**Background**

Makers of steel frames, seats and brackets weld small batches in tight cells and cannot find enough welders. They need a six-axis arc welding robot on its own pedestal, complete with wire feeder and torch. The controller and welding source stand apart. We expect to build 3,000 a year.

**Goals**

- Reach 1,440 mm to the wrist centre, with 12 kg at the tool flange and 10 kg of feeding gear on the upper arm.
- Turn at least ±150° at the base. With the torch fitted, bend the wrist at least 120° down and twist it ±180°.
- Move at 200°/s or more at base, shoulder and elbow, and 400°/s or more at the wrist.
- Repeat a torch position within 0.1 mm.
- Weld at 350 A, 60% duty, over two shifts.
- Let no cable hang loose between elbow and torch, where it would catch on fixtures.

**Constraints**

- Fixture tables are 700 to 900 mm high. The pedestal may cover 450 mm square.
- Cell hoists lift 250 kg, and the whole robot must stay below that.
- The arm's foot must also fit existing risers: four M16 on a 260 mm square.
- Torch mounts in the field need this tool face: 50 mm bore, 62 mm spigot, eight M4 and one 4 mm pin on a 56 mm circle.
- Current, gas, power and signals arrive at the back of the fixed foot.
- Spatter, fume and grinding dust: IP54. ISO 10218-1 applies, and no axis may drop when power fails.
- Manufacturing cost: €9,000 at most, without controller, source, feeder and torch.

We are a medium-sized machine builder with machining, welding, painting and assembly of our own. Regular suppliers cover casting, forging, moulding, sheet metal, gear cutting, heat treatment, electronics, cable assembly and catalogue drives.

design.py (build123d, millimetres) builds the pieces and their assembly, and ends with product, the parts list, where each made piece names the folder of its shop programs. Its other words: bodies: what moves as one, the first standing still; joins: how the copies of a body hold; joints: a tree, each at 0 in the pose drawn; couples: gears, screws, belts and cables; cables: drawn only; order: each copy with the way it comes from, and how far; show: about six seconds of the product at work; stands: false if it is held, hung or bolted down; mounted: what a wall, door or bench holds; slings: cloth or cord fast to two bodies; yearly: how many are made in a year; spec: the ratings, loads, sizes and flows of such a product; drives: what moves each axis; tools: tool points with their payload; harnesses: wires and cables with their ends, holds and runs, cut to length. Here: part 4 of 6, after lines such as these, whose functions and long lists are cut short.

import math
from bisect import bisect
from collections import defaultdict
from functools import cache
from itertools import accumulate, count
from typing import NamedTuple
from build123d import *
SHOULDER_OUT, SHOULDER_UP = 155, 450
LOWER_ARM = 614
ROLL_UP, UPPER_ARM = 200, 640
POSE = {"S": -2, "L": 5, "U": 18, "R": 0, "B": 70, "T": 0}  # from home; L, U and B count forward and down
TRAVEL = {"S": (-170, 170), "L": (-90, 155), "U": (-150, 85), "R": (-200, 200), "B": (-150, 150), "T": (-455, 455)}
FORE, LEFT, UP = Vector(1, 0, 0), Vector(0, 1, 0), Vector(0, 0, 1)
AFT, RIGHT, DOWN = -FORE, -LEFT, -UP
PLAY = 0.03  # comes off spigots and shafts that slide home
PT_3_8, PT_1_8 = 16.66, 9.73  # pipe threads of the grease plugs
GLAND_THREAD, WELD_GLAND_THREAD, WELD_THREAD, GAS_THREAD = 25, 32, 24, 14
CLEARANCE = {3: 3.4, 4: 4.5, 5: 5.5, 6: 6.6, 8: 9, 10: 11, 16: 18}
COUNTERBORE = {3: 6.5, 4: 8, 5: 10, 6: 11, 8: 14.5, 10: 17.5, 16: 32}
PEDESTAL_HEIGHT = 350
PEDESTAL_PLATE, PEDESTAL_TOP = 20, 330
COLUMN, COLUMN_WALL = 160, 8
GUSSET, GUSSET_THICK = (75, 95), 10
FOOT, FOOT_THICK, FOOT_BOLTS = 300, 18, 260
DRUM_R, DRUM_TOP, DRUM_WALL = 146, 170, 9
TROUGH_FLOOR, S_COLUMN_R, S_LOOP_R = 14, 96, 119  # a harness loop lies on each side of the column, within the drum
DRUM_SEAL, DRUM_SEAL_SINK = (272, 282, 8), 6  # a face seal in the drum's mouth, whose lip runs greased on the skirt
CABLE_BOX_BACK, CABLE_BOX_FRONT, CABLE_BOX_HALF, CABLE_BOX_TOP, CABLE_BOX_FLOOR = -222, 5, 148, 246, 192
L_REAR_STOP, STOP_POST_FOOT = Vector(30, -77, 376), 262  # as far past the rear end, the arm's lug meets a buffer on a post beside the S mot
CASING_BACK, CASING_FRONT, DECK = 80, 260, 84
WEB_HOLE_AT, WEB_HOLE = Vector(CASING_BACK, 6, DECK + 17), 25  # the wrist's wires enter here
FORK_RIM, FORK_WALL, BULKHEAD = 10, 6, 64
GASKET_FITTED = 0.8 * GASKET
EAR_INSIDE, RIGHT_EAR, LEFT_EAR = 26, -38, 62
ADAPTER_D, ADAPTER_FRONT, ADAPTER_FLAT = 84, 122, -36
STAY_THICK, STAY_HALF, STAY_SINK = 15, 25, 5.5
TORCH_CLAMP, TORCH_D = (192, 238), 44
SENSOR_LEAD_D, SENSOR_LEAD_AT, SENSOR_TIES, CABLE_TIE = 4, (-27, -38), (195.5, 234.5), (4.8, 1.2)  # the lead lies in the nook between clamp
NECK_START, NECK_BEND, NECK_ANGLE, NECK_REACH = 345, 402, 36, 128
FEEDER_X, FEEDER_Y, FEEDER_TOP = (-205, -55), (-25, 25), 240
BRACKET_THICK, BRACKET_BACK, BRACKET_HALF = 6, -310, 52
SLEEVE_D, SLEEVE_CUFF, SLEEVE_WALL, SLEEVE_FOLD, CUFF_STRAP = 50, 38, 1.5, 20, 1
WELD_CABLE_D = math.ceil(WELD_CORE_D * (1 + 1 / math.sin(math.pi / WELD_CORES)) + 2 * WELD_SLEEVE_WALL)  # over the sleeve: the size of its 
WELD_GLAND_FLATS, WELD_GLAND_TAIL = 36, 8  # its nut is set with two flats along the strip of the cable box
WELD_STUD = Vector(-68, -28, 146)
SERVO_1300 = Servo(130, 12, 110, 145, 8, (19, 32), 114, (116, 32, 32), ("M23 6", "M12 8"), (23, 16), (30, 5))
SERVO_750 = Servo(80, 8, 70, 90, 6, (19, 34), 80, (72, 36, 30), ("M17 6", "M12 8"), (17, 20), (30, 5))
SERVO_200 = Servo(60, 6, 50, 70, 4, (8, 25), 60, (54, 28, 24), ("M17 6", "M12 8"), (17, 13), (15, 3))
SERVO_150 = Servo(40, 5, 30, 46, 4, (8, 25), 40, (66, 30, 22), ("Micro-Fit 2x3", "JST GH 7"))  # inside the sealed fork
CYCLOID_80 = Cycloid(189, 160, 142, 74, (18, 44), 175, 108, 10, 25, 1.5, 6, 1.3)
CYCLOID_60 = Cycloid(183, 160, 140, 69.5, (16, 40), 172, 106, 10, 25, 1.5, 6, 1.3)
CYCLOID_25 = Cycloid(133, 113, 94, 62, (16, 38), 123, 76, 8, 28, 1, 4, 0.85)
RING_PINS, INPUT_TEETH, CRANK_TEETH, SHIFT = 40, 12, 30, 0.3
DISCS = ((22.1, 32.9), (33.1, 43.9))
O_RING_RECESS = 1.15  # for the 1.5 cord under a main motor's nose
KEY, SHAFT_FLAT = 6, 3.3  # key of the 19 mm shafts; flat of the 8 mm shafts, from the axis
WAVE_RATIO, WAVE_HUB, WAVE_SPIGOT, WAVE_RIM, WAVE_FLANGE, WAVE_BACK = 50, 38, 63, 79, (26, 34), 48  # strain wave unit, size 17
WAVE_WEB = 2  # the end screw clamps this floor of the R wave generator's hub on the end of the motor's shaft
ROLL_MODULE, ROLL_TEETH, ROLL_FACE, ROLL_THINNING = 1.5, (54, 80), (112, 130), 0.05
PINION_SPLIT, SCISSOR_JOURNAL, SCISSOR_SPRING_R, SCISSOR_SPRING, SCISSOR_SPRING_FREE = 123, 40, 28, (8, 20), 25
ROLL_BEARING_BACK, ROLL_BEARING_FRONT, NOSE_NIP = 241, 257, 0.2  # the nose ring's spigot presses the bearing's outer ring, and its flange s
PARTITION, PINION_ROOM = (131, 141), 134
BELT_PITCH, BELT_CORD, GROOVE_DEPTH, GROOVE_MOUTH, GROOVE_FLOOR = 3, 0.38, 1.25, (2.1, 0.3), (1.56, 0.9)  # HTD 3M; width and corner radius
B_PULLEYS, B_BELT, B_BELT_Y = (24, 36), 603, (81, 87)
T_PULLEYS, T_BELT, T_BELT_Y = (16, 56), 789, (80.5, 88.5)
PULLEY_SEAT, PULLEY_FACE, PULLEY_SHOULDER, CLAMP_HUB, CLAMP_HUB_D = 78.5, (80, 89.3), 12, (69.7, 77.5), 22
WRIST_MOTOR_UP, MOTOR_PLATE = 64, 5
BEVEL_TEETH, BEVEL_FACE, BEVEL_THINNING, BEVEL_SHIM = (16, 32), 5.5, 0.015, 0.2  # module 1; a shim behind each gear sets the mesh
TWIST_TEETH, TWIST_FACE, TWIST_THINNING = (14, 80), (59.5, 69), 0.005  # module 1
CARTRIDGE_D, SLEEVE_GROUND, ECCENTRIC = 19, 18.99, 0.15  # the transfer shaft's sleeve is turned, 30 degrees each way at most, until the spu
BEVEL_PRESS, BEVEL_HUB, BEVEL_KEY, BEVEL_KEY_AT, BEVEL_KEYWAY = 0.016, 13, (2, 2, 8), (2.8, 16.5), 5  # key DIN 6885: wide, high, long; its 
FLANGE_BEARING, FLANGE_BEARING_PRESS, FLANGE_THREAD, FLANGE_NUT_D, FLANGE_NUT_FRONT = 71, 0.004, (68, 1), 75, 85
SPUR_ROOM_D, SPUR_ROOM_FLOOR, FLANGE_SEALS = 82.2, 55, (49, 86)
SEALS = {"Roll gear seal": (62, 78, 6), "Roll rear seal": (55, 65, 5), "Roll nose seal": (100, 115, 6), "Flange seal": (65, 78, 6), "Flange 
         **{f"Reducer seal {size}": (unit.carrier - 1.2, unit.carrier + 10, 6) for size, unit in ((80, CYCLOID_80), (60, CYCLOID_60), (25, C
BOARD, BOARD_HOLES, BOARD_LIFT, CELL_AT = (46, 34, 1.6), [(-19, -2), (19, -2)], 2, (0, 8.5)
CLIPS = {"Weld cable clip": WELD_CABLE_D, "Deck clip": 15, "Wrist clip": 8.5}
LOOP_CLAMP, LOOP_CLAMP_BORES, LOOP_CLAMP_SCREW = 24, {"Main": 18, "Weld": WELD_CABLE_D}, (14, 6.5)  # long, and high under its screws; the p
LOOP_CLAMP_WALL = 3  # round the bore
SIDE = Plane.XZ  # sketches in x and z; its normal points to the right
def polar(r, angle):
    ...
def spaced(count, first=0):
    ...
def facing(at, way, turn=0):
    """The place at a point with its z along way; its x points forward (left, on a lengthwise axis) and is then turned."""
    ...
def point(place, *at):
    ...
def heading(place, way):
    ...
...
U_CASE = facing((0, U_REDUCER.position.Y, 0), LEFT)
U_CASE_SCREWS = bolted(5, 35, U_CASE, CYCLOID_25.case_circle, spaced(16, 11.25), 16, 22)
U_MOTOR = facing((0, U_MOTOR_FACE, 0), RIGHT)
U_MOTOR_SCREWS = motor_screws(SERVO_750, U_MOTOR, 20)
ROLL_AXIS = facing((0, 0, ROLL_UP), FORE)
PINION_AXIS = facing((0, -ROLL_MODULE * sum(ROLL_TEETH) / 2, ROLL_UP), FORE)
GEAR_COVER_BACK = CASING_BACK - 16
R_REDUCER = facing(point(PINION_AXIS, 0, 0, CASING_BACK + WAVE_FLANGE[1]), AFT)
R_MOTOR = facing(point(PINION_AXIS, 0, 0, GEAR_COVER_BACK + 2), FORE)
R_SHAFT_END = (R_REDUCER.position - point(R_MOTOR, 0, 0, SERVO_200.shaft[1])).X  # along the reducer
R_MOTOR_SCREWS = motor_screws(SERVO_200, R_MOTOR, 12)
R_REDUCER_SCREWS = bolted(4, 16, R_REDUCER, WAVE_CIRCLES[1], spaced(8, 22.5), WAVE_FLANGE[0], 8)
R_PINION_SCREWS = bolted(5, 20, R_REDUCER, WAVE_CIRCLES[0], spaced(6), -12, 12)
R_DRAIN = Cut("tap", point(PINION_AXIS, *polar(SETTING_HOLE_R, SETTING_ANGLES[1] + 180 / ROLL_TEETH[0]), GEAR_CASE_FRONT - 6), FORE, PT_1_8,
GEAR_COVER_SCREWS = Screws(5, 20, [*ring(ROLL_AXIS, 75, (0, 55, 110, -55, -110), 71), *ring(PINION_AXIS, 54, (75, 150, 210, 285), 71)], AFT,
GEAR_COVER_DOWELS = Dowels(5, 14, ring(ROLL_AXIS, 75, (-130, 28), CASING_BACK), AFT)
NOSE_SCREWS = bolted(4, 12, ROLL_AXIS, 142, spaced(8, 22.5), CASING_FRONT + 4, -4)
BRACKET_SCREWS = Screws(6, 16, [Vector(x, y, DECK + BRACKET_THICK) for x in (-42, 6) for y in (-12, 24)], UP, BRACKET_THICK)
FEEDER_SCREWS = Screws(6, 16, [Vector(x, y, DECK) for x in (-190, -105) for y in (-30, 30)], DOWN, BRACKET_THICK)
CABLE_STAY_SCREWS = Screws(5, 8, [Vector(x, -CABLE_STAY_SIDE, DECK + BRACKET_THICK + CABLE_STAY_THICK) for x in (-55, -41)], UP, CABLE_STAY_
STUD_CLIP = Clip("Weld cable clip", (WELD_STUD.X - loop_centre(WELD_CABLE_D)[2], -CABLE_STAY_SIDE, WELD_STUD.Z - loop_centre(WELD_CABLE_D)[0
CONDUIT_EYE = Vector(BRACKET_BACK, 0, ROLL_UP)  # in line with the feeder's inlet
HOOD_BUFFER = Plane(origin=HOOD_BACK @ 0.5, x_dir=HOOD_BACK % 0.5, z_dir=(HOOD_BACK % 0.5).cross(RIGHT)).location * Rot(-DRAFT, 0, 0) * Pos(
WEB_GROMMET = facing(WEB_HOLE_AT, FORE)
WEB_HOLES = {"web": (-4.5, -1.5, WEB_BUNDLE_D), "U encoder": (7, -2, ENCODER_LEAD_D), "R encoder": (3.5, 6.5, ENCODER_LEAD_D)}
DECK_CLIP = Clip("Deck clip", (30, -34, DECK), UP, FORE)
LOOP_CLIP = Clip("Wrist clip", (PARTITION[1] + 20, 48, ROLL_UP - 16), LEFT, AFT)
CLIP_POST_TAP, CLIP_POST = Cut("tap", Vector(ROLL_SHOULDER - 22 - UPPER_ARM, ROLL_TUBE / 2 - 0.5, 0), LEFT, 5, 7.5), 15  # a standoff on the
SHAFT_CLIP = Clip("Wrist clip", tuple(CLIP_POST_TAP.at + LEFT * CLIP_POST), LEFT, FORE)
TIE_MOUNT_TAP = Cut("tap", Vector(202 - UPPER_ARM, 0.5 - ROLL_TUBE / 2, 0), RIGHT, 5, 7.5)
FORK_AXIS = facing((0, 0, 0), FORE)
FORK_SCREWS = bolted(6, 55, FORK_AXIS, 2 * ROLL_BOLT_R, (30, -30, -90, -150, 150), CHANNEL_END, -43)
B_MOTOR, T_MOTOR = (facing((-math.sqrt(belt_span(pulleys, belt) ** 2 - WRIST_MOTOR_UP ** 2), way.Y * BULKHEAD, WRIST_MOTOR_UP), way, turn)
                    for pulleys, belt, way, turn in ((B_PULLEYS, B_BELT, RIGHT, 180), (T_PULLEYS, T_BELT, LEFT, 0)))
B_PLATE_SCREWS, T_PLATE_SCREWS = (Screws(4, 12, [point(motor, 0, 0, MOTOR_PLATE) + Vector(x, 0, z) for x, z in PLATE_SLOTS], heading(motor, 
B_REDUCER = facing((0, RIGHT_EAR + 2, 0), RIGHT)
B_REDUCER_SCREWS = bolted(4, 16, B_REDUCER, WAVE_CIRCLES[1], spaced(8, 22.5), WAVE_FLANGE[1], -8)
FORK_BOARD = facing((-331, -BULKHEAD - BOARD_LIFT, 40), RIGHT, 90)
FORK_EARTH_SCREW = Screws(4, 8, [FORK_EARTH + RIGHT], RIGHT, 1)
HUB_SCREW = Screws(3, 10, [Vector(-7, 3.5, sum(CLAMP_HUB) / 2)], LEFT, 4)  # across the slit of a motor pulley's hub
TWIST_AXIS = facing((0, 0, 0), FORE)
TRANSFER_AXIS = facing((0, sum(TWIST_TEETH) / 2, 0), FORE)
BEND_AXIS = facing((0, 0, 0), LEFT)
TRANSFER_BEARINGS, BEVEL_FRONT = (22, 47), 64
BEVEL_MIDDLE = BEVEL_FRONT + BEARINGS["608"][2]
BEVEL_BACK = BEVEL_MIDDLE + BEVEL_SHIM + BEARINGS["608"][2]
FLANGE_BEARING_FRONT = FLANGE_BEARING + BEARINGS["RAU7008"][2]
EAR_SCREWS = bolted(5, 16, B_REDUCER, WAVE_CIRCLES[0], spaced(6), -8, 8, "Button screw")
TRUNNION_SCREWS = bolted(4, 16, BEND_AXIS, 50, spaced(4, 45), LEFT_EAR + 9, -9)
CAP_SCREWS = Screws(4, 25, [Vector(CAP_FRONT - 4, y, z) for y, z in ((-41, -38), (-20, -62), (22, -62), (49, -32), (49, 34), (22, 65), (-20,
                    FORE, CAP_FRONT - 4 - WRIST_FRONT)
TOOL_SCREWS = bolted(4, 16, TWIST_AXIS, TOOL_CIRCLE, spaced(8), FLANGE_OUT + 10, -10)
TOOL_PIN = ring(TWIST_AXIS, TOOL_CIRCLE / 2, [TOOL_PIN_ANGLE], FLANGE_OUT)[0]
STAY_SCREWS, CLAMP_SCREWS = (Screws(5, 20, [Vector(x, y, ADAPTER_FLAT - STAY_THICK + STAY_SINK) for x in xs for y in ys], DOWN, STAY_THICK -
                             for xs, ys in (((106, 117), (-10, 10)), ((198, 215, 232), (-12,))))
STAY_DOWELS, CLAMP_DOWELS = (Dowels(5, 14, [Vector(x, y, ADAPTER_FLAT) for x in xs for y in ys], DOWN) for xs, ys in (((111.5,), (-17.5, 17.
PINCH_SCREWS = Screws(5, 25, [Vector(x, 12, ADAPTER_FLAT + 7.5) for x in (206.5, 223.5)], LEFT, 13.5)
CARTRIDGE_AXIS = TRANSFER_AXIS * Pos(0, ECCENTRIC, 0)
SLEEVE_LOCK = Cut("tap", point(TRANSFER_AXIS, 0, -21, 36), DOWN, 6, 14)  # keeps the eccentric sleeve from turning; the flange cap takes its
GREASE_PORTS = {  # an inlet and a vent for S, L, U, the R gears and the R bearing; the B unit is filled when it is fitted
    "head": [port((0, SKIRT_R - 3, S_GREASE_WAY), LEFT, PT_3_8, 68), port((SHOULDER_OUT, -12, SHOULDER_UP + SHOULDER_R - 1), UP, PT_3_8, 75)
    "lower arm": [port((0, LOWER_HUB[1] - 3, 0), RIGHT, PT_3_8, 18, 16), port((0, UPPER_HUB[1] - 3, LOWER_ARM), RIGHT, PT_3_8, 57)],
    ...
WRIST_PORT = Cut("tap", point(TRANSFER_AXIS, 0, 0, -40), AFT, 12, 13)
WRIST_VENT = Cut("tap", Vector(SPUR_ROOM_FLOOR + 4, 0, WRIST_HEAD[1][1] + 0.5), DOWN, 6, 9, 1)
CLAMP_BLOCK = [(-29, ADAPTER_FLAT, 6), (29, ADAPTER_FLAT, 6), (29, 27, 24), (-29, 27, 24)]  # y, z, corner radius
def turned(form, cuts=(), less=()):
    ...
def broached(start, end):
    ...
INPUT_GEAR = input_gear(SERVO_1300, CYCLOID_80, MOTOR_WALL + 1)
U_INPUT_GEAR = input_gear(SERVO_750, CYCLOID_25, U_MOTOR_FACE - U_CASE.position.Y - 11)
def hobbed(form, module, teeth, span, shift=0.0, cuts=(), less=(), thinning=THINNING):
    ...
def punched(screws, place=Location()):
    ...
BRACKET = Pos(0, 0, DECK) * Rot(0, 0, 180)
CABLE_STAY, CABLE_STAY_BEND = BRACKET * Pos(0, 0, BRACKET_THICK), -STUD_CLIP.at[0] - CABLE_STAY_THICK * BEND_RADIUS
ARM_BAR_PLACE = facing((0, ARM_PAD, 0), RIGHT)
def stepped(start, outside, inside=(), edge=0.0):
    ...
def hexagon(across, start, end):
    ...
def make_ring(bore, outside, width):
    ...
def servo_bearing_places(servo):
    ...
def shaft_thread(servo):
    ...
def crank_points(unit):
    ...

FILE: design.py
def pillar_points(unit):
    return ring(Location(), unit.carrier / 3, spaced(3, 60))


MAIN_BEARINGS = (13, 45)


def make_cycloid_case(unit, holes):
    with BuildPart() as part:
        revolve(Turned(5, [(unit.spigot - PLAY, unit.flange[0]), (unit.rim, unit.flange[1]), (unit.spigot - PLAY, unit.length - 3)],
                       [(unit.carrier + more, z) for more, z in ((10, 11.5), (0.4, 13), (8, 21), (0.4, 45), (8, 53), (0.4, unit.length - 3))]).section(), Axis.Z)
        add([rod(p, UP, unit.pin, DISCS[1][1] - DISCS[0][0]) for p in ring(Location(), unit.carrier / 2, spaced(RING_PINS), DISCS[0][0])])
        machine(holes)
    return part.part


def make_main_bearing(unit):
    return make_ring(unit.carrier - 6, unit.carrier + 8, 8)


def make_cycloid_carrier(unit, holes):
    d, race, m = unit.carrier - PLAY, unit.carrier - 6.06, unit.module
    with BuildPart() as part:
        revolve(Turned(0, [(d, 12.97), (race, 21.9)], [(18 * m, 21.9)], 0.3).section(), Axis.Z)
        revolve(Turned(44.1, [(race, 53.03), (d, unit.length)], [(18 * m, unit.length)], 0.3).section(), Axis.Z)
        add([rod(p + UP * 20, UP, 0.17 * unit.carrier, 26) for p in pillar_points(unit)])
        machine([Cut("sink", p, DOWN, d, deep) for p in crank_points(unit) for d, deep in ((tip_d(m, CRANK_TEETH) + 0.6, 12), (10 * m, unit.length))] + holes)
    return part.part


def make_crankshaft(unit):
    m = unit.module
    with BuildPart() as part:
        add(hobbed(Turned(2, [(tip_d(m, CRANK_TEETH, -SHIFT), 10), (10 * m - 0.06, unit.length - 2)], edge=0), m, CRANK_TEETH, (2, 10), -SHIFT))
        add([rod((side * unit.throw, 0, z0), UP, 16 * m, z1 - z0) for side, (z0, z1) in zip((1, -1), DISCS)])
    return part.part


def make_cycloid_disc(unit, side):
    """A disc of 39 lobes; the two sides run half a turn apart."""
    def rim(t):
        pin, swing = Vector(*polar(unit.carrier / 2, t)), Vector(*polar(side * unit.throw, RING_PINS * t))
        return pin - swing - (pin - swing * RING_PINS).normalized() * (unit.pin / 2 + 0.06)
    with BuildPart() as part:
        extrude(Face(Wire([Edge.make_spline([rim(t) for t in spaced(12 * (RING_PINS - 1))], periodic=True)])), DISCS[0][1] - DISCS[0][0], dir=UP)
        Hole(9 * unit.module)
        with Locations(*crank_points(unit)):
            Hole(8 * unit.module + 0.03)
        with Locations(*pillar_points(unit)):
            Hole(0.085 * unit.carrier + unit.throw + 0.5)
    return part.part


def make_circular_spline():
    form = Turned(2.5, [(WAVE_SPIGOT - PLAY, WAVE_FLANGE[0]), (WAVE_RIM, WAVE_FLANGE[1]), (WAVE_BACK - PLAY, 37)], [(48.06, 6), (54.06, 11), (48.06, 24), (44.2, 33), (30, 37)], 0.3)
    return turned(form, within(B_REDUCER, B_REDUCER_SCREWS.holes()))


FLEXSPLINE_TAPS = within(B_REDUCER, EAR_SCREWS.taps())
WAVE_SHAFT_END = 89 + B_REDUCER.position.Y
WAVE_SHAFT_TAP = [Cut("tap", UP * WAVE_SHAFT_END, UP, 4, 10)]


def make_flexspline():
    """The output: inner ring of the crossed roller bearing, with the flexible cup."""
    return turned(Turned(0, [(WAVE_HUB - PLAY, 3), (48, 6.03), (54, 10.97), (48, 14), (44, 32)], [(11, 14), (43, 32)], 0), FLEXSPLINE_TAPS)


def make_r_wave_generator():
    return turned(Turned(R_SHAFT_END - WAVE_WEB, [(16, 24), (42.9, 31), (16, 33)], [(CLEARANCE[4], 33)], 0), less=[broached(R_SHAFT_END, 40)])


def make_b_wave_generator():
    shoulder = PULLEY_SEAT + B_REDUCER.position.Y  # the end screw clamps the pulley against it
    return turned(Turned(24, [(42.9, 31), (15, 36.95), (PULLEY_SHOULDER - 0.02, shoulder), (7.98, WAVE_SHAFT_END)], edge=0), WAVE_SHAFT_TAP, [block(SHAFT_FLAT, 8, -8, 8, shoulder, 60)])


def make_wave_input_bearing():
    return stepped(37, [(46, 39), (28, 42)], [(PULLEY_SHOULDER + 0.03, 42)])


def pulley_outline(teeth):
    """HTD 3M teeth: round-bottomed grooves whose flanks flare out to rounded tips."""
    rim = pulley_d(teeth) / 2
    side = [(r, math.degrees(math.asin(wide / 2 / r)), corner) for r, (wide, corner) in ((rim - GROOVE_DEPTH, GROOVE_FLOOR), (rim, GROOVE_MOUTH))]
    return outline([(*polar(r, angle + hand * half), corner) for angle in spaced(teeth) for hand in (-1, 1) for r, half, corner in side[::hand]])


def make_motor_pulley(teeth):
    """Flanged inboard, with a slit hub that clamps the motor's shaft."""
    (near, far), (back, front), r = PULLEY_FACE, CLAMP_HUB, CLAMP_HUB_D / 2
    with BuildPart() as part:
        extrude(Plane.XY.offset(near) * pulley_outline(teeth), far - near)
        add([rod(UP * back, UP, CLAMP_HUB_D, PULLEY_SEAT - back), rod(UP * PULLEY_SEAT, UP, round(pulley_d(teeth) + 5), near - PULLEY_SEAT)])
        add([rod(UP * back, UP, SERVO_150.shaft[0] - 0.02, PULLEY_SEAT - back), broached(PULLEY_SEAT, far)], mode=Mode.SUBTRACT)
        add([block(-r, 0, -0.5, 0.5, back, front), block(-r - 1, 0, -r - 1, r + 1, front, PULLEY_SEAT)], mode=Mode.SUBTRACT)
        machine(HUB_SCREW.holes(sink=8, past=-1) + HUB_SCREW.taps())
    return part.part


def make_driven_pulley(teeth, start):
    """Flanged outboard, with a short hub that the end screw clamps against a shoulder or an inner ring."""
    near, far = PULLEY_FACE
    with BuildPart() as part:
        extrude(Plane.XY.offset(near) * pulley_outline(teeth), far - near)
        add([rod(UP * start, UP, PULLEY_SHOULDER, near - start), rod(UP * far, UP, round(pulley_d(teeth) + 5), 1.5)])
        add([rod(UP * far, UP, 12, 1.5), broached(start, far)], mode=Mode.SUBTRACT)
    return part.part


def make_belt(pulleys, length, width):
    """A belt round the driven pulley at the origin and the motor's on +x."""
    span, (small, large) = belt_span(pulleys, length), (pulley_d(t) / 2 + 0.01 for t in pulleys)
    lean = math.degrees(math.acos((large - small) / span))

    def band(grow):
        near, far = [Vector(*polar(large + grow, a)) for a in (lean, 180, -lean)], [Vector(span, 0) + Vector(*polar(small + grow, a)) for a in (-lean, 0, lean)]
        return Face(Wire([Edge.make_three_point_arc(*near), Edge.make_line(near[2], far[0]), Edge.make_three_point_arc(*far), Edge.make_line(far[2], near[0])]))
    with BuildPart() as part:
        extrude(band(1.2) - band(0), width, dir=UP)
    return part.part


def make_main_socket():
    """Bulkhead housing of size 24 B with its inserts and locking pins."""
    with BuildPart() as part:
        extrude(outline(centred(141, 44, 4)), 4)
        extrude(outline(centred(120, 43, 5)), 29)
        extrude(outline(centred(104, 34, 3)), -MAIN_SOCKET_TAIL)
        add(prism(centred(107, 34, 3), Plane.XY, 14, 29), mode=Mode.SUBTRACT)
        add([rod((x, y * 20, 18), LEFT * y, 7, 7) for x in (-36, 36) for y in (-1, 1)])
        with GridLocations(*MAIN_SOCKET_HOLES, 2, 2):
            Hole(CLEARANCE[4] / 2)
    return part.part


def make_bulkhead(thread, head, height, tail, bore):
    """A fitting through a panel: its head stands on z = 0, its threaded tail points down."""
    return stepped(-tail, [(thread, 0), (head, height)], [(bore, height)], 0.5)


def make_weld_socket():
    return turned(Turned(-WELD_SOCKET_TAIL, [(WELD_THREAD, 0), (34, 22)]), [Cut("sink", UP * 22, UP, 13, 26)])


def make_panel_nut(thread, across):
    with BuildPart() as part:
        add(hexagon(across, 0, 5))
        Hole(thread / 2)
    return part.part


FEED_ROLL_D, PRESSURE_ROLL_D = 36, 30
ROLL_AXLES = [(name, Vector(x, -8, ROLL_UP + z)) for name, z in (("Feed roll", -FEED_ROLL_D / 2 - 0.5), ("Pressure roll", PRESSURE_ROLL_D / 2 + 0.5)) for x in (-152, -108)]
FEEDER_MOTOR_AT = Vector(-140, FEEDER_Y[0], 172)
FEEDER_PLUG, GAS_INLET = Vector(FEEDER_X[1], 8, 112), Vector(FEEDER_X[1], -12, 132)
FEEDER_OUTLET = Vector(FEEDER_X[1] + 40, 0, ROLL_UP)
ROLL_ROOM = oblong(-178, -82, ROLL_UP - 40, ROLL_UP + 36, 8)


def make_feeder_frame():
    with BuildPart() as part:
        add(prism(oblong(*FEEDER_X, DECK + BRACKET_THICK + 4, FEEDER_TOP, 14), SIDE, *FEEDER_Y))
        add(prism(oblong(FEEDER_X[0], FEEDER_X[1] - 35, -42, 42, 6), Plane.XY, DECK + BRACKET_THICK, DECK + 24))
        add(prism(ROLL_ROOM, SIDE, -FEEDER_Y[1], 8), mode=Mode.SUBTRACT)
        add([rod(FEEDER_OUTLET, AFT, 40, 42), rod((FEEDER_X[0] + 2, 0, ROLL_UP), AFT, 18, 26), rod((-180, 8, FEEDER_TOP - 2), UP, 20, 26)])
        add(rod(WELD_STUD, LEFT, 26, 14))
        add([rod(at + LEFT * y, LEFT, d, length) for _, at in ROLL_AXLES for y, d, length in ((0, 9.95, 17), (16, 16, 4))])
        add(rod((FEEDER_X[0] - 30, 0, ROLL_UP), FORE, 3, 230), mode=Mode.SUBTRACT)
        machine(FEEDER_SCREWS.taps())
    return part.part


def make_feeder_cover():
    """The door over the rolls."""
    with BuildPart() as part:
        add(drafted(inset(ROLL_ROOM, -4), SIDE.offset(FEEDER_Y[0]), -12, edge=5))
        add(drafted(inset(ROLL_ROOM, -2), SIDE.offset(FEEDER_Y[0]), -10, edge=3), mode=Mode.SUBTRACT)
    return part.part


def make_feeder_motor():
    with BuildPart() as part:
        add(drafted(centred(112, 104, 26), Plane.XY, 34, edge=4))
        add(drafted(centred(88, 84, 16), Plane.XY, 88, edge=6))
    return part.part


def make_gas_valve():
    with BuildPart() as part:
        add(drafted(centred(44, 40, 8), Plane.XY, 40, edge=5))
        add(rod((0, 18, 20), LEFT, 24, 16))
    return part.part


def make_torch_body():
    """Cable connector, collision sensor and neck nut."""
    return stepped(138, [(36, 146), (TORCH_D - PLAY, TORCH_CLAMP[1]), (52, 292), (42, 318), (32, NECK_START)], edge=1.5)

def neck_end(beyond=0):
    """Place along the straight end of the torch neck, in the wrist's frame."""
    return Pos(NECK_BEND, 0, 0) * Rot(0, NECK_ANGLE, 0) * facing(FORE * (NECK_REACH - 62 + beyond), FORE)


def make_torch_neck():
    with BuildPart() as part:
        with BuildLine() as path:
            FilletPolyline((NECK_START, 0, 0), (NECK_BEND, 0, 0), neck_end().position, radius=110)
        with BuildSketch(Plane.YZ.offset(NECK_START)):
            Circle(9)
            Circle(2.5, mode=Mode.SUBTRACT)
        sweep(path=path.line)
    return part.part


def make_gas_nozzle():
    with BuildPart() as part:
        with BuildSketch(Plane.XZ):
            Polygon((9, -12), (11.5, -12), (11.5, 36), (8.5, 58), (7, 58), (9, 36), align=None)
        revolve(axis=Axis.Z)
    return part.part


def make_contact_tip():
    """Diffuser and tip."""
    return stepped(0, [(13, 28), (7, 60)], [(1.4, 60)])


def make_clip(name):
    d = CLIPS[name]
    x, _, z = loop_centre(d)
    with BuildPart() as part:
        extrude(outline([(-6, -6, 5), (x, -6, 0), (x, 6, 0), (-6, 6, 5)]), 2)
        add(rod((x, -6, z), LEFT, d + 5, 12))
        add(rod((x, -6, z), LEFT, d, 12), mode=Mode.SUBTRACT)
        Hole(CLEARANCE[5] / 2)
    return part.part


CLIP_POST_THREAD = [Cut("tap", UP * CLIP_POST, UP, CLIP_POST_TAP.d, 10)]


def make_clip_post():
    with BuildPart() as part:
        add([hexagon(8, 0, CLIP_POST), rod((0, 0, 0), DOWN, CLIP_POST_TAP.d, 5)])
        machine(CLIP_POST_THREAD)
    return part.part


def make_tie_mount():
    with BuildPart() as part:
        add(stepped(-5, [(TIE_MOUNT_TAP.d, 0), (9.5, 5.5)]))
        add(block(-2.7, 2.7, -5, 5, 1.5, 4), mode=Mode.SUBTRACT)
    return part.part


def make_cable_tie():
    """Drawn tight round torch clamp, stay and sensor lead."""
    (wide, thick), low = CABLE_TIE, ADAPTER_FLAT - STAY_THICK
    loop = [(-STAY_HALF, low, 0), (STAY_HALF, low, 0), (29, -30.6, 6), *CLAMP_BLOCK[2:], (-29, SENSOR_LEAD_AT[1] - 0.4, SENSOR_LEAD_D / 2)]
    with BuildPart() as part:
        add([prism(inset(loop, -thick), Plane.YZ, -wide / 2, wide / 2), block(-4, 4, -22, -14, low - 6, low)])
        add(prism(loop, Plane.YZ, -wide, wide), mode=Mode.SUBTRACT)
    return part.part


def make_sleeve_gland():
    with BuildPart() as part:
        add(stepped(-7, [(GLAND_THREAD, 0), (SLEEVE_CUFF - 2 * SLEEVE_WALL + 0.8, 15)], edge=0.5))
        add(hexagon(41, 0, 6))
        add(stepped(-7, [(CLIPS["Deck clip"], 4), (31, 15)]), mode=Mode.SUBTRACT)
    return part.part


def make_weld_gland():
    with BuildPart() as part:
        add(stepped(-WELD_GLAND_TAIL, [(WELD_GLAND_THREAD, 0), (34, 22)], edge=1.5))
        add(hexagon(WELD_GLAND_FLATS, 0, 5))
        Hole(WELD_CABLE_D / 2)
    return part.part


def make_cable_entry():
    """A split frame with a slit rubber insert for each of its four leads."""
    with BuildPart() as part:
        add(drafted(centred(*ENTRY_FRAME[:2], 6), Plane.XY, ENTRY_FRAME[2], edge=1))
        add([rod((x, y, 0), UP, d, ENTRY_FRAME[2]) for x, y, d in (*ENTRY_HOLES.values(), *punched(ENTRY_SCREWS, CABLE_ENTRY))], mode=Mode.SUBTRACT)
    return part.part


def make_loop_clamp(name):
    """Two hinged half blocks that two screws draw together round a bundle; the bore is flared at both ends."""
    half, r = LOOP_CLAMP / 2, LOOP_CLAMP_BORES[name] / 2
    middle, side = r + LOOP_CLAMP_WALL, LOOP_CLAMP_SCREW[0] + 4
    with BuildPart() as part:
        add(prism([(-middle, 0, middle - 0.5), *oblong(-middle, side, 0, 2 * middle, 1)[1:]], SIDE, -half, half))
        add(spun([(0, -half, 0), (r + 2, -half, 0), (r, -5, 0), (r, 5, 0), (r + 2, half, 0), (0, half, 0)], facing(UP * middle, LEFT)), mode=Mode.SUBTRACT)
        add(block(side - COUNTERBORE[SKIRT_SCREWS.size], side, -half, half, LOOP_CLAMP, 2 * LOOP_CLAMP), mode=Mode.SUBTRACT)  # the screws' heads stay low, to pass over the saddle
        with Locations(*LOOP_CLAMP_HOLES):
            Hole(CLEARANCE[SKIRT_SCREWS.size] / 2)
    return part.part


GREASE_PIPE_TAP = [Cut("tap", UP * GREASE_PIPE[1], UP, PT_1_8, 10)]


def make_grease_pipe():
    d, length = GREASE_PIPE
    with BuildPart() as part:
        add(stepped(-14, [(PT_3_8, 0), (d, length)], edge=0.5))
        add(hexagon(19, length - 8, length))
        Hole(4)
        machine(GREASE_PIPE_TAP)
    return part.part


def make_pipe_grommet():
    return stepped(-2, [(GROMMET_HOLE + 0.4, SOCKET_PLATE_THICK), (GROMMET_HOLE + 5, SOCKET_PLATE_THICK + 2)], [(GREASE_PIPE[0] - 0.5, SOCKET_PLATE_THICK + 2)], 0.4)


def make_web_grommet():
    """A slit rubber plug that closes round its three leads."""
    return turned(Turned(-1, [(WEB_HOLE + 0.4, 11), (WEB_HOLE + 4, 13)], edge=0.4), less=[rod((x, y, -1), UP, d, 14) for x, y, d in WEB_HOLES.values()])


def make_sleeve(way):
    """A leather spatter sleeve that lies in folds, gathered at each end to a cuff with a strap."""
    line = Edge.make_spline(*way, scale=False)
    steps = 2 * round(line.length / SLEEVE_FOLD)

    def skin(wall):
        rings = []
        for k in range(steps + 1):
            full = min(max(min(k, steps - k) - 2, 0) / 4, 1)
            r = SLEEVE_CUFF / 2 + full * ((SLEEVE_D - SLEEVE_CUFF) / 2 - 3 * (k % 2)) - wall + CUFF_STRAP * (not wall and min(k, steps - k) < 2)
            rings.append(Wire.make_circle(r, Plane(origin=line @ (k / steps), x_dir=(line % (k / steps)).cross(LEFT), z_dir=line % (k / steps))))
        return Solid.make_loft(rings, ruled=True)
    with BuildPart() as part:
        add(skin(0))
        add(skin(SLEEVE_WALL), mode=Mode.SUBTRACT)
    return part.part


def make_cell_holder():
    with BuildPart() as part:
        extrude(outline(centred(31, 16, 1)), 12)
        add([rod((-12.5, 0, 8.75), FORE, 14.5, 25), block(-12.5, 12.5, -9, 9, 8, 13)], mode=Mode.SUBTRACT)
    return part.part


# ================================================================ putting it together
BASE = Pos(0, 0, PEDESTAL_HEIGHT)
HEAD = BASE * Rot(0, 0, POSE["S"])
LOWER = HEAD * Pos(SHOULDER_OUT, 0, SHOULDER_UP) * Rot(0, POSE["L"], 0)
ELBOW = LOWER * Pos(0, 0, LOWER_ARM) * Rot(0, POSE["U"], 0)
FORK = ELBOW * Pos(UPPER_ARM, 0, ROLL_UP) * Rot(POSE["R"], 0, 0)
WRIST = FORK * Rot(0, POSE["B"], 0)
FLANGE = WRIST * Rot(POSE["T"], 0, 0)
FRAMES = {"base": BASE, "head": HEAD, "lower arm": LOWER, "elbow": ELBOW, "fork": FORK, "wrist": WRIST, "flange": FLANGE}
PLACES, BODIES = defaultdict(list), defaultdict(list, {name: [] for name in FRAMES})
JOINS, JOINTS, COUPLES, MOTORS, HOLDS, BOARDS = [], [], [], {}, {}, {}


def copy(piece, body, place):
    """One more copy of a piece; gives its name."""
    PLACES[piece].append(place)
    BODIES[body].append(f"{piece}-{len(PLACES[piece])}")
    return BODIES[body][-1]


def join(kind, host, *copies):
    JOINS.extend([name, host, kind] for name in copies)
    return list(copies)


def put(copies, place=None, *moves):
    """A step of the order; the moves lead from where the copies sit to the open, in the frame of place."""
    step = {"put": [copies] if isinstance(copies, str) else copies}
    if len(moves) == 1:
        return step | {"from": list(heading(place, moves[0].normalized())), "travel": moves[0].length}
    return step | {"path": [list(heading(place, m)) for m in moves]} if moves else step


def aside(name, steps, place, *moves):
    return [{"group": name, "steps": steps}, put(f"@{name}", place, *moves)]


def screwed(screws, body, frame=None, sunk=0):
    frame = frame or FRAMES[body]
    copies = [copy(f"{screws.kind} M{screws.size}x{screws.length}", body, frame * facing(p, screws.way)) for p in screws.points]
    return put(copies, frame, screws.way * (screws.length + sunk + 2))


def pinned(dowels, body, host):
    frame = FRAMES[body]
    pins = [copy(f"Dowel {dowels.d}x{dowels.length}", body, frame * facing(p - dowels.way * dowels.length / 2, dowels.way)) for p in dowels.points]
    return put(join("press", host, *pins), frame, dowels.way * dowels.length)


def earth_screw(piece, screw, body):
    return put(copy(piece, body, FRAMES[body] * facing(*screw.points, screw.way)), FRAMES[body], screw.way * (screw.length + 2))


def end_screw(body, place, z, way=UP):
    return screwed(Screws(4, 8, [UP * z], way, 0, "Flanged screw"), body, place)


def hinge(name, on, place, z=0, moves=None):
    JOINTS.append({"name": name, "type": "hinge", "on": on, "moves": moves or name, "at": list(point(place, 0, 0, z)), "axis": list(heading(place, UP))})
    if name in TRAVEL:
        JOINTS[-1]["range"] = [end - POSE[name] for end in TRAVEL[name]]


def couple(follows, drive, between, **how):
    COUPLES.append({"follows": follows, "drive": drive, "between": between, **how})


def bearing(name, place, inner, outer):
    """Both rings of a bearing; inner and outer are (body, the copy that the ring is pressed to, if it is)."""
    rings = [copy(f"Bearing {name} {ring_name}", body, place) for ring_name, (body, _) in (("inner", inner), ("outer", outer))]
    for ring_copy, (_, seat) in zip(rings, (inner, outer)):
        if seat:
            join("press", seat, ring_copy)
    return rings


def clipped(clip, body, moves=(UP * 20,)):
    place = FRAMES[body] * clip.place
    name = copy(clip.name, body, place)
    HOLDS[id(clip)] = {"by": name, "after": name, "at": list(point(place, loop_centre(CLIPS[clip.name]))), "along": list(heading(place, LEFT))}
    return [put(name, place, *moves), screwed(clip.screw, body)]


def plugged(piece, body):
    return [put(copy("Grease plug" if tap.d == PT_3_8 else "Small grease plug", body, FRAMES[body] * facing(tap.at + tap.way, tap.way)), FRAMES[body], tap.way * 16)
            for *_, tap in GREASE_PORTS[piece]]


def servo_motor(axis, servo, watts, body, place, turn=0):
    """The parts of a motor, with its rotor on a hinge of its own and turned as its gear needs."""
    parts = [copy(f"Stator {watts} W", body, place), copy(f"Rotor {watts} W", f"{axis} rotor", place * Rot(0, 0, turn)),
             copy(f"Brake {watts} W", body, place), copy(f"Encoder {watts} W", body, place),
             *(copy(f"Motor bearing {watts} W", body, place * p) for p in servo_bearing_places(servo))]
    parts += [copy(f"Motor seal {watts} W", body, place)] if servo.seal else []
    hinge(f"{axis} rotor", body, place, -4)
    MOTORS[axis] = (servo, place, parts)
    return parts


def angle_in(place, other):
    """How far the x of one place is turned about the z of another."""
    x = heading(other.inverse() * place, FORE)
    return math.degrees(math.atan2(x.Y, x.X))


def cycloid_reducer(axis, unit, size, carrier, case, sense):
    """The parts of a two-stage cycloidal reducer; carrier and case are (body, place). sense: 1 if the joint turns the case forward about the carrier's z."""
    (carrier_body, place), swing = carrier, RING_PINS * angle_in(case[1], carrier[1])
    ring_copy = copy(f"{axis} reducer case", *case)
    parts = [ring_copy, copy(f"Carrier {size}", *carrier), *(copy(f"Main bearing {size}", case[0], place * Pos(0, 0, z)) for z in MAIN_BEARINGS)]
    for k, at in enumerate(crank_points(unit), 1):
        parts.append(copy(f"Crankshaft {size}", f"{axis} crank {k}", place * Pos(at) * Rot(0, 0, swing)))
        hinge(f"{axis} crank {k}", carrier_body, place * Pos(at), 17)
    for letter, side, (z, _) in zip("AB", (1, -1), DISCS):
        centre = place * Pos(*polar(side * unit.throw, swing), z)
        parts.append(copy(f"Cycloid disc {size}{letter}", f"{axis} disc {letter}", centre))
        hinge(f"{axis} disc {letter}", f"{axis} crank 1", centre * Pos(crank_points(unit)[0]), 5)
        couple(f"{axis} disc {letter}", axis, [parts[-1], ring_copy], ratio=-sense * RING_PINS, unit=True)
    for k in (1, 2, 3):
        couple(f"{axis} crank {k}", f"{axis} disc A", [parts[3 + k], parts[-2]], ratio=-1, unit=True)
    return [*parts, copy(f"Reducer seal {size}", case[0], place * facing((0, 0, 11.5), DOWN))]


def main_drive(axis, servo, watts, body, place, screws, gear, form, carrier, case, ratio, *further):
    """A main motor with its O-ring and its input gear, timed to the crank gears; further: its way on to the open."""
    phase = 180 / INPUT_TEETH - RING_PINS * CRANK_TEETH / INPUT_TEETH * angle_in(case, carrier)
    turn = angle_in(carrier * Rot(0, 0, phase), place)
    spun_place, thread = place * Rot(0, 0, turn), shaft_thread(servo)[0].d
    steps = [put(servo_motor(axis, servo, watts, body, place, turn)), put(copy(gear, f"{axis} rotor", spun_place), place, UP * 30),
             screwed(Screws(thread, 35 if thread == 5 else 80, [UP * form.end], UP, 0), f"{axis} rotor", spun_place)]
    couple(f"{axis} rotor", f"{axis} crank 1", [steps[1]["put"][0], BODIES[f"{axis} crank 1"][0]], ratio=ratio)
    return [put(copy("O-ring", body, place * Pos(0, 0, 5 + O_RING_RECESS / 2)), place, DOWN * 15), *aside(f"{axis} motor", steps, place, DOWN * (form.end + 12), *further), screwed(screws, body)]


def wrist_drive(axis, motor, plate_screws):
    """A wrist motor on its slotted plate, with its pulley."""
    plate = FORK * facing(motor.position + LEFT * MOTOR_PLATE * (plate_screws.way.Y > 0), RIGHT)
    place = FORK * motor
    parts, hub = servo_motor(axis, SERVO_150, 150, "fork", place), place * Pos(0, 0, -BULKHEAD)
    steps = [put(parts), put(copy("Motor plate", "fork", plate), place, UP * 30), screwed(motor_screws(SERVO_150, motor, 10), "fork"),
             put(join("clamp", parts[1], copy(f"{axis} motor pulley", f"{axis} rotor", hub)), place, UP * 25), screwed(HUB_SCREW, f"{axis} rotor", hub, 5)]
    return [*aside(f"{axis} motor", steps, place, UP * 145), screwed(plate_screws, "fork")]


def belt(axis, motor, ys):
    side = heading(motor, UP).Y
    place = Plane(origin=LEFT * side * ys[0], x_dir=(motor.position.X, 0, motor.position.Z), z_dir=LEFT * side).location
    return {"put": [copy(f"{axis} belt", "fork", FORK * place)], "in_place": "wound"}  # an endless belt, slipped over the pulleys and tensioned by the motor plate


def multiport(body, place):
    """A multi-port board on two spacers, with its backup cell."""
    at = FRAMES[body] * place
    BOARDS[body] = copy("Multiport board", body, at)
    holder, cell = copy("Cell holder", body, at * Pos(*CELL_AT, BOARD[2])), copy("Backup cell", body, at * Pos(*CELL_AT, BOARD[2] + 8.75) * Rot(0, 90, 0))
    return [put([copy("Board spacer", body, at * Pos(x, y, -BOARD_LIFT)) for x, y in BOARD_HOLES], at, UP * 20),
            *aside(f"{body} board", [put(BOARDS[body]), put(join("solder", BOARDS[body], holder), at, UP * 10), put(join("clamp", holder, cell), at, UP * 20)], at, UP * 30),
            screwed(board_screws(place), body)]


def through_panel(piece, nut, body, place, panel):
    return [put(copy(piece, body, place), place, UP * 40), put(copy(nut, body, place * Pos(0, 0, -panel - 5)), place, DOWN * 30)]


def drain_filters(body, points):
    return put([copy("Drain filter", body, FRAMES[body] * Pos(p)) for p in points], FRAMES[body], UP * 15)


def fit_pedestal():
    column = copy("Pedestal column", "base", Pos(0, 0, PEDESTAL_PLATE))
    foot, top = copy("Pedestal foot", "base", Location()), copy("Pedestal top", "base", BASE * Pos(0, 0, -PEDESTAL_PLATE))
    join("weld", column, foot, top)  # MAG fillet welds, 5 mm throat
    steps = [put(foot), put(column, BASE, UP * 20), put(top, BASE, UP * 20)]
    for plate, z, tilt in ((foot, PEDESTAL_PLATE, 90), (top, PEDESTAL_HEIGHT - PEDESTAL_PLATE, -90)):
        for angle in spaced(4):
            gusset = copy("Gusset", "base", Rot(0, 0, angle) * Pos(COLUMN / 2, 0, z) * Rot(tilt, 0, 0) * Pos(0, 0, -GUSSET_THICK / 2))
            steps.append(put(gusset, Rot(0, 0, angle), FORE * 130))
            join("weld", gusset, plate, column)
    return steps


def fit_socket_plate():
    plate, pipe = BASE * SOCKET_PLATE, BASE * facing(S_VENT.at + AFT * 2.5, AFT)
    panel = copy("Socket plate", "base", plate)
    sockets = [put(panel), put(copy("Main socket", "base", BASE * MAIN_SOCKET), plate, UP * 20), screwed(MAIN_SOCKET_SCREWS, "base"),
               put(join("press", panel, copy("Pipe grommet", "base", plate * Pos(*S_VENT_AT))), plate, UP * 12),
               *through_panel("Weld socket", "Weld socket nut", "base", BASE * WELD_SOCKET, SOCKET_PLATE_THICK),
               *through_panel("Gas union", "Gas union nut", "base", BASE * GAS_UNION, SOCKET_PLATE_THICK)]
    return [earth_screw("Earth screw", EARTH_SCREW, "base"), put(copy("Socket gasket", "base", plate * Pos(0, 0, -GASKET_FITTED)), plate, UP * 20),
            *aside("socket plate", sockets, plate, UP * 40), screwed(SOCKET_PLATE_SCREWS, "base"),
            put(copy("Grease pipe", "base", pipe), pipe, UP * (GREASE_PIPE[1] + 15)), put(copy("Small grease plug", "base", pipe * Pos(0, 0, GREASE_PIPE[1] + 1)), pipe, UP * 12)]


def fit_base():
    return [put(join("press", "Pedestal top-1", *(copy("Foot dowel", "base", BASE * Pos(p + DOWN * 16)) for p in FOOT_PINS)), BASE, UP * 20),
            put(copy("Base", "base", BASE), BASE, UP * 30),
            put([copy("Foot washer", "base", BASE * Pos(p)) for p in square(FOOT_BOLTS, FOOT_THICK)], BASE, UP * 10), screwed(FOOT_SCREWS, "base"),
            drain_filters("base", [p + UP * TROUGH_FLOOR for p in BASE_DRAINS]), put(copy("Trough liner", "base", BASE), BASE, UP * DRUM_TOP),
            *aside("S reducer", [put(cycloid_reducer("S", CYCLOID_80, 80, ("head", HEAD * S_REDUCER), ("base", BASE * S_REDUCER), 1)),
                                 pinned(S_CARRIER_DOWEL, "head", "Carrier 80-1")], BASE, UP * 80),
            screwed(S_CASE_SCREWS, "base"), put(join("press", "Base-1", copy("Drum seal", "base", BASE * Pos(0, 0, DRUM_TOP - DRUM_SEAL_SINK))), BASE, UP * 20),
            put([copy(f"{name} loop clamp", "base", BASE * at) for name, at in TROUGH_CLAMPS.items()], BASE, UP * DRUM_TOP), screwed(TROUGH_SCREWS, "base")]


def fit_gland_plate():
    """Gasket and plate are threaded over the upper ends of Main and Weld while these are still free and have no plugs. They stay on when the lid beside them is lifted."""
    plate = [put(copy("Gland plate", "head", HEAD * Pos(0, 0, LID_TOP - LID_THICK))), *through_panel("Sleeve gland", "Gland nut", "head", HEAD * LID_GLAND, LID_THICK),
             *through_panel("Weld gland", "Weld gland nut", "head", HEAD * WELD_GLAND, LID_THICK)]
    return [put(copy("Gland gasket", "head", HEAD * Pos(0, 0, CABLE_BOX_TOP)), HEAD, UP * 60), *aside("gland plate", plate, HEAD, UP * 60), screwed(GLAND_PLATE_SCREWS, "head")]


def fit_head():
    hinge("S", "base", BASE, S_COLUMN_TOP + 20, "head")
    gearing = -CRANK_TEETH / INPUT_TEETH
    head = [put(copy("Turning head", "head", HEAD)), pinned(MOTOR_BASE_DOWEL, "head", "Turning head-1"), put(copy("Motor base", "head", HEAD), HEAD, DOWN * 60), screwed(MOTOR_BASE_SCREWS, "head"),
            put(copy("Loop guide", "head", HEAD), HEAD, DOWN * 20), screwed(GUIDE_SCREWS, "head"),
            put([copy(f"{name} loop clamp", "head", HEAD * at) for name, at in SKIRT_CLAMPS.items()], HEAD, DOWN * 20), screwed(SKIRT_SCREWS, "head"),
            put(copy("Stop dog", "head", HEAD), HEAD, DOWN * 20), screwed(STOP_DOG_SCREWS, "head"), drain_filters("head", HEAD_DRAINS)]
    return [*aside("turning head", head, HEAD, UP * 50), screwed(S_CARRIER_SCREWS, "head", sunk=130), *clipped(BOX_CLIP, "head"), *fit_gland_plate(),
            *main_drive("S", SERVO_1300, 1300, "head", HEAD * S_MOTOR, S_MOTOR_SCREWS, "Input gear", INPUT_GEAR, HEAD * S_REDUCER, BASE * S_REDUCER, gearing, DOWN * 35, FORE * 330),
            *aside("L reducer", [put(cycloid_reducer("L", CYCLOID_60, 60, ("head", HEAD * L_REDUCER), ("lower arm", LOWER * L_CASE), -1)),
                                 pinned(L_CARRIER_DOWEL, "head", "Carrier 60-1"), pinned(L_CASE_DOWEL, "lower arm", "L reducer case-1")], HEAD, RIGHT * 50),
            screwed(L_CARRIER_SCREWS, "head", sunk=20),
            *main_drive("L", SERVO_1300, 1300, "head", HEAD * L_MOTOR, L_MOTOR_SCREWS, "Input gear", INPUT_GEAR, HEAD * L_REDUCER, LOWER * L_CASE, gearing),
            put(copy("Stop buffer", "head", HEAD * Pos(L_REAR_STOP)), HEAD, UP * 12), *plugged("head", "head"), *multiport("head", HEAD_BOARD)]


def fit_lower_arm():
    hinge("L", "head", LOWER * facing((0, 0, 0), LEFT), -45, "lower arm")
    steps = [put(copy("Lower arm", "lower arm", LOWER)), put(copy("Harness bar", "lower arm", LOWER * ARM_BAR_PLACE), LOWER, RIGHT * 15, UP * 400), screwed(ARM_BAR_SCREWS, "lower arm"),
             earth_screw("Arm earth screw", ARM_EARTH_SCREW, "lower arm"),
             put([copy("Stop buffer", "lower arm", LOWER * facing(tap.at, FORE)) for tap in BUFFER_TAPS], LOWER, FORE * 12)]
    return [*aside("lower arm", steps, LOWER, RIGHT * 45), screwed(L_CASE_SCREWS, "lower arm", sunk=30), *(step for clip in ARM_CLIPS for step in clipped(clip, "lower arm"))]

def fit_roll_drive():
    """The gear cover with the R motor, its reducer and the split pinion, whose halves the setting pin holds in line until the cover is screwed down."""
    take_up = math.degrees(ROLL_THINNING / (ROLL_MODULE * ROLL_TEETH[0] / 2))
    reducer, motor, mesh = ELBOW * R_REDUCER, ELBOW * R_MOTOR, 180 / ROLL_TEETH[0] + take_up
    output, fixed = reducer * Rot(0, 0, -mesh), ELBOW * PINION_AXIS * Rot(0, 0, mesh)
    cover, pinion, loose = copy("Gear cover", "elbow", ELBOW), copy("Roll pinion", "R pinion", fixed), copy("Scissor gear", "R pinion", fixed * Rot(0, 0, -2 * take_up))
    springs = [copy("Scissor spring", "R pinion", fixed * Rot(0, 0, angle - take_up) * facing((SCISSOR_SPRING_R, -SCISSOR_SPRING[1] / 2, PINION_SPLIT), LEFT)) for angle in spaced(2)]
    unit = [copy("Circular spline", "elbow", reducer), copy("Flexspline", "R pinion", output), copy("R wave generator", "R rotor", reducer)]
    hinge("R pinion", "elbow", ELBOW * PINION_AXIS, 105)
    couple("R pinion", "R", [pinion, "Roll gear-1"], ratio=-ROLL_TEETH[1] / ROLL_TEETH[0])
    couple("R rotor", "R pinion", [unit[2], unit[1]], ratio=-WAVE_RATIO, unit=True)
    steps = [put(cover), put(unit, ELBOW, FORE * 15), screwed(R_REDUCER_SCREWS, "elbow"),
             put(servo_motor("R", SERVO_200, 200, "elbow", motor), ELBOW, AFT * 30), screwed(R_MOTOR_SCREWS, "elbow"), end_screw("R rotor", reducer, R_SHAFT_END - WAVE_WEB, DOWN),
             *(put(part, ELBOW, FORE * 15) for part in (pinion, springs, loose, copy("Scissor hub", "R pinion", fixed))),
             screwed(R_PINION_SCREWS, "R pinion", output * R_REDUCER.inverse(), 7), *plugged("gear cover", "elbow")]
    seal = copy("Roll rear seal", "elbow", ELBOW * facing(point(ROLL_AXIS, 0, 0, GEAR_COVER_BACK + SEALS["Roll rear seal"][2]), AFT))
    return [*aside("roll drive", steps, ELBOW, AFT * 60), screwed(GEAR_COVER_SCREWS, "elbow", sunk=7), put(join("press", cover, seal), ELBOW, AFT * 12),
            put(copy("Small grease plug", "elbow", ELBOW * facing(R_DRAIN.at + FORE, FORE)), ELBOW, FORE * 16)]


def fit_elbow():
    hinge("U", "lower arm", ELBOW * facing((0, 0, 0), LEFT), -44, "elbow")
    axis, shaft = ELBOW * ROLL_AXIS, FORK * FORK_AXIS * Pos(0, 0, -UPPER_ARM)
    hinge("R", "elbow", axis, ROLL_BEARING_BACK + 8, "fork")
    casing, roll, nose = copy("Elbow casing", "elbow", ELBOW), copy("Roll shaft", "fork", shaft), copy("Nose ring", "elbow", axis)
    spindle = [put(roll), put(copy("Clip post", "fork", FORK * facing(CLIP_POST_TAP.at, LEFT)), FORK, LEFT * 25),
               put(copy("Tie mount", "fork", FORK * facing(TIE_MOUNT_TAP.at, RIGHT)), FORK, RIGHT * 15),
               put(bearing("RB9016", axis * Pos(0, 0, ROLL_BEARING_BACK), ("fork", roll), ("elbow", None)), axis, UP * 35), put(copy("Seal collar", "fork", shaft), axis, UP * 20)]
    by_window = (UP * 1.5, AFT * 28, UP * 60)
    reducer = [put(cycloid_reducer("U", CYCLOID_25, 25, ("lower arm", LOWER * U_REDUCER), ("elbow", ELBOW * U_CASE), 1)), pinned(U_CARRIER_DOWEL, "lower arm", "Carrier 25-1")]
    steps = [put(casing), *aside("U reducer", reducer, ELBOW, RIGHT * 70), screwed(U_CASE_SCREWS, "elbow"),
             put(join("press", casing, copy("Roll gear seal", "elbow", axis * Pos(0, 0, PARTITION[0]))), axis, DOWN * 65),
             put(join("press", casing, copy("Roll nose seal", "elbow", ELBOW * facing(point(ROLL_AXIS, 0, 0, ROLL_BEARING_BACK - 1), AFT))), axis, UP * 30),
             *aside("roll shaft", spindle, axis, UP * 200),
             *aside("nose ring", [put(nose), put(join("press", nose, copy("Roll nose seal", "elbow", axis * Pos(0, 0, CASING_FRONT + 2))), axis, UP * 10)], axis, UP * 20),
             screwed(NOSE_SCREWS, "elbow", sunk=5), *clipped(SHAFT_CLIP, "fork", by_window), *clipped(LOOP_CLIP, "elbow", by_window),
             put(copy("Roll key", "fork", shaft * facing((27, 0, 115), FORE, 90)), shaft, FORE * 8, DOWN * 70), put(join("press", roll, copy("Roll gear", "fork", shaft)), axis, DOWN * 70),
             put(copy("Roll spacer", "fork", shaft), axis, DOWN * 45), put(bearing("6811", axis * Pos(0, 0, CASING_BACK - 9), ("fork", roll), ("elbow", None)), axis, DOWN * 20),
             pinned(GEAR_COVER_DOWELS, "elbow", casing), *fit_roll_drive()]
    gearing = (RING_PINS * CRANK_TEETH / INPUT_TEETH + 1) / RING_PINS  # this motor rides on the case, and so makes one turn more
    return [*aside("elbow casing", steps, ELBOW, LEFT * 30), screwed(U_CARRIER_SCREWS, "lower arm", sunk=20),
            *main_drive("U", SERVO_750, 750, "elbow", ELBOW * U_MOTOR, U_MOTOR_SCREWS, "U input gear", U_INPUT_GEAR, LOWER * U_REDUCER, ELBOW * U_CASE, gearing),
            *plugged("lower arm", "lower arm"), *plugged("elbow", "elbow"), *clipped(DECK_CLIP, "elbow"),
            put(copy("Sleeve gland", "elbow", ELBOW * GLAND), ELBOW, DOWN * 12), put(copy("Stop buffer", "elbow", ELBOW * HOOD_BUFFER), ELBOW * HOOD_BUFFER, UP * 12),
            put(join("press", casing, copy("Web grommet", "elbow", ELBOW * WEB_GROMMET)), ELBOW, FORE * 40, DOWN * 39, LEFT * 80)]


def fit_wrist():
    """The wrist body with its hollow flange, and the transfer shaft in its eccentric sleeve, which is set and locked before the cap goes on.
    The bevel gear is pressed on by a punch through the grease port, while an anvil backs the pinion."""
    axis, transfer = WRIST * TWIST_AXIS, WRIST * TRANSFER_AXIS * Rot(0, 0, 180 / TWIST_TEETH[0])
    wrist, cap = copy("Wrist body", "wrist", WRIST), copy("Flange cap", "wrist", WRIST)
    flange, shaft = copy("Hollow flange", "flange", FLANGE * TWIST_AXIS), copy("Transfer shaft", "T transfer", transfer)
    hinge("T", "wrist", axis, FLANGE_BEARING + 4, "flange")
    hinge("T transfer", "wrist", transfer, TRANSFER_BEARINGS[1] + 2)
    couple("T transfer", "T", [shaft, flange], ratio=-TWIST_TEETH[1] / TWIST_TEETH[0])
    sleeve = copy("Eccentric sleeve", "wrist", WRIST * TRANSFER_AXIS)
    pinion = [put(sleeve), put(join("press", sleeve, copy("Needle bearing", "wrist", transfer * Pos(0, 0, TRANSFER_BEARINGS[1]))), axis, UP * 35), put(shaft, axis, UP * 72),
              put(bearing("688", transfer * Pos(0, 0, TRANSFER_BEARINGS[0]), ("T transfer", shaft), ("wrist", None)), axis, DOWN * 22),
              put(copy("Bevel shim", "T transfer", transfer * Pos(0, 0, TRANSFER_BEARINGS[0] - BEVEL_SHIM)), axis, DOWN * 16),
              put(copy("Bevel key", "T transfer", transfer * facing((BEVEL_KEY_AT[0], 0, BEVEL_KEY_AT[1]), FORE, 90)), transfer, FORE * 12)]
    lock = WRIST * facing(point(CARTRIDGE_AXIS, 0, -CARTRIDGE_D / 2 - 10, SLEEVE_LOCK.at.X), DOWN)
    output = [put(flange), put(bearing("RAU7008", axis * Pos(0, 0, FLANGE_BEARING), ("flange", flange), ("wrist", wrist)), axis, UP * 32),
              put(copy("Flange nut", "flange", FLANGE * TWIST_AXIS), axis, UP * 24)]
    lid = [put(cap), put(join("press", cap, copy("Flange seal", "wrist", axis * Pos(0, 0, FLANGE_SEALS[1]))), axis, DOWN * 20),
           put(copy("Flange shim", "wrist", axis * Pos(0, 0, FLANGE_BEARING_FRONT)), axis, DOWN * 12)]
    rear_seal = copy("Flange rear seal", "wrist", WRIST * facing(FORE * (FLANGE_SEALS[0] + SEALS["Flange rear seal"][2]), AFT))
    return [put(wrist), put(join("press", wrist, rear_seal), axis, UP * 32), *aside("transfer shaft", pinion, axis, UP * 72),
            put(join("press", shaft, copy("Bevel gear", "T transfer", transfer)), WRIST, AFT * 14.5, LEFT * 60), end_screw("T transfer", transfer, 7.5, DOWN),
            *aside("flange", output, axis, UP * 32), put(copy("Sleeve lock screw", "wrist", lock), WRIST, DOWN * 40),
            *aside("flange cap", lid, axis, UP * 30), screwed(CAP_SCREWS, "wrist", sunk=4),
            *(put(copy(plug, "wrist", WRIST * facing(tap.at, tap.way)), WRIST, tap.way * 15) for plug, tap in (("Wrist plug", WRIST_PORT), ("Wrist vent plug", WRIST_VENT)))]


def fit_fork():
    bend, reducer = FORK * BEND_AXIS, FORK * B_REDUCER
    hinge("B", "fork", bend, -44, "wrist")
    fork, trunnion = copy("Fork", "fork", FORK), copy("Trunnion", "wrist", WRIST * BEND_AXIS)
    unit = [copy("Circular spline", "fork", reducer), copy("Flexspline", "wrist", WRIST * B_REDUCER), copy("B wave generator", "B input", reducer), copy("Wave input bearing", "fork", reducer)]
    mesh = 180 / TWIST_TEETH[0]
    twist_input = WRIST * BEND_AXIS * Rot(0, 0, 180 / BEVEL_TEETH[0] - mesh * BEVEL_TEETH[1] / BEVEL_TEETH[0])
    pinion = copy("Bevel pinion", "T input", twist_input * Pos(0, 0, TRANSFER_AXIS.position.Y))
    hinge("B input", "fork", reducer, 40)
    hinge("T input", "wrist", twist_input, BEVEL_MIDDLE)
    couple("B input", "B", [unit[2], unit[1]], ratio=WAVE_RATIO, unit=True)
    couple("T input", "T transfer", [pinion, "Bevel gear-1"], ratio=-BEVEL_TEETH[1] / BEVEL_TEETH[0])
    for axis in "BT":
        couple(f"{axis} rotor", f"{axis} input", [f"{axis} motor pulley-1", f"{axis} driven pulley-1"], belt=f"{axis} belt-1")
    mesh_shim, play_shim = (put(copy("Bevel shim", "T input", twist_input * Pos(0, 0, z)), bend, UP * 28) for z in (BEVEL_FRONT - BEVEL_SHIM, BEVEL_MIDDLE))
    front, back = (put(bearing("608", twist_input * at, ("T input", pinion), ("wrist", trunnion)), bend, UP * 28) for at in (Pos(0, 0, BEVEL_FRONT), facing(UP * BEVEL_BACK, DOWN)))
    cartridge = [put(trunnion), *aside("bevel pinion", [put(pinion), mesh_shim, front, play_shim], bend, DOWN * 35), back,
                 put(bearing("6812", bend * Pos(0, 0, LEFT_EAR), ("wrist", trunnion), ("fork", None)), bend, DOWN * 20)]
    return [put(fork, FORK, FORE * 20), screwed(FORK_SCREWS, "fork"), *aside("wrist", fit_wrist(), FORK, RIGHT * 0.75, FORE * 150),
            put(unit, FORK, RIGHT * 55), screwed(B_REDUCER_SCREWS, "fork"), screwed(EAR_SCREWS, "wrist"),
            put(join("press", "Wrist body-1", copy("End cap", "wrist", WRIST * BEND_AXIS * Pos(0, 0, EAR_INSIDE))), WRIST, RIGHT * 12, AFT * 80),
            *aside("trunnion", cartridge, bend, UP * 30), screwed(TRUNNION_SCREWS, "wrist", sunk=4),
            put(copy("B driven pulley", "B input", FORK * facing((0, 0, 0), RIGHT)), FORK, RIGHT * 15), end_screw("B input", FORK * facing((0, 0, 0), RIGHT), PULLEY_FACE[1]),
            put(copy("T driven pulley", "T input", twist_input), FORK, LEFT * 15), end_screw("T input", twist_input, PULLEY_FACE[1]),
            *wrist_drive("B", B_MOTOR, B_PLATE_SCREWS), *wrist_drive("T", T_MOTOR, T_PLATE_SCREWS), belt("B", B_MOTOR, B_BELT_Y), belt("T", T_MOTOR, T_BELT_Y),
            *multiport("fork", FORK_BOARD), earth_screw("Fork earth screw", FORK_EARTH_SCREW, "fork")]


def fit_welding_gear():
    axis = FLANGE * TWIST_AXIS
    rolls = [copy(name, "elbow", ELBOW * facing(at, LEFT)) for name, at in ROLL_AXLES]
    feeder = [copy("Feeder frame", "elbow", ELBOW), copy("Feeder motor", "elbow", ELBOW * facing(FEEDER_MOTOR_AT, RIGHT)),
              copy("Gas valve", "elbow", ELBOW * facing((-61, FEEDER_Y[0], 218), RIGHT)), *rolls, copy("Feeder cover", "elbow", ELBOW)]
    clamp = copy("Torch clamp", "flange", FLANGE)
    torch = [*join("clamp", clamp, copy("Torch body", "flange", axis)), copy("Torch neck", "flange", FLANGE),
             copy("Contact tip", "flange", FLANGE * neck_end()), copy("Gas nozzle", "flange", FLANGE * neck_end())]
    return [put(copy("Feeder bracket", "elbow", ELBOW * BRACKET), ELBOW, UP * 3, AFT * 100), screwed(BRACKET_SCREWS, "elbow"),
            put(copy("Cable stay", "elbow", ELBOW * CABLE_STAY), ELBOW, UP * 20), screwed(CABLE_STAY_SCREWS, "elbow"),
            put(feeder, ELBOW, UP * 30), screwed(FEEDER_SCREWS, "elbow"), *clipped(STUD_CLIP, "elbow"),
            *through_panel("Conduit eye", "Conduit eye nut", "elbow", ELBOW * facing(CONDUIT_EYE, AFT), BRACKET_THICK),
            put(join("press", "Hollow flange-1", copy("Tool dowel", "flange", FLANGE * facing(TOOL_PIN + AFT * 6, FORE))), axis, UP * 10),
            put(copy("Torch adapter", "flange", axis), axis, UP * 15), screwed(TOOL_SCREWS, "flange", sunk=12), pinned(STAY_DOWELS, "flange", "Torch adapter-1"),
            put(copy("Torch stay", "flange", FLANGE), FLANGE, DOWN * 10), screwed(STAY_SCREWS, "flange", sunk=STAY_SINK),
            *aside("torch clamp", [put(clamp), pinned(CLAMP_DOWELS, "flange", clamp)], FLANGE, UP * 10), screwed(CLAMP_SCREWS, "flange", sunk=STAY_SINK),
            put(torch, axis, UP * 110), screwed(PINCH_SCREWS, "flange", sunk=10),
            *({"put": join("clamp", clamp, copy("Cable tie", "flange", FLANGE * Pos(x, 0, 0))), "in_place": "tied"} for x in SENSOR_TIES)]
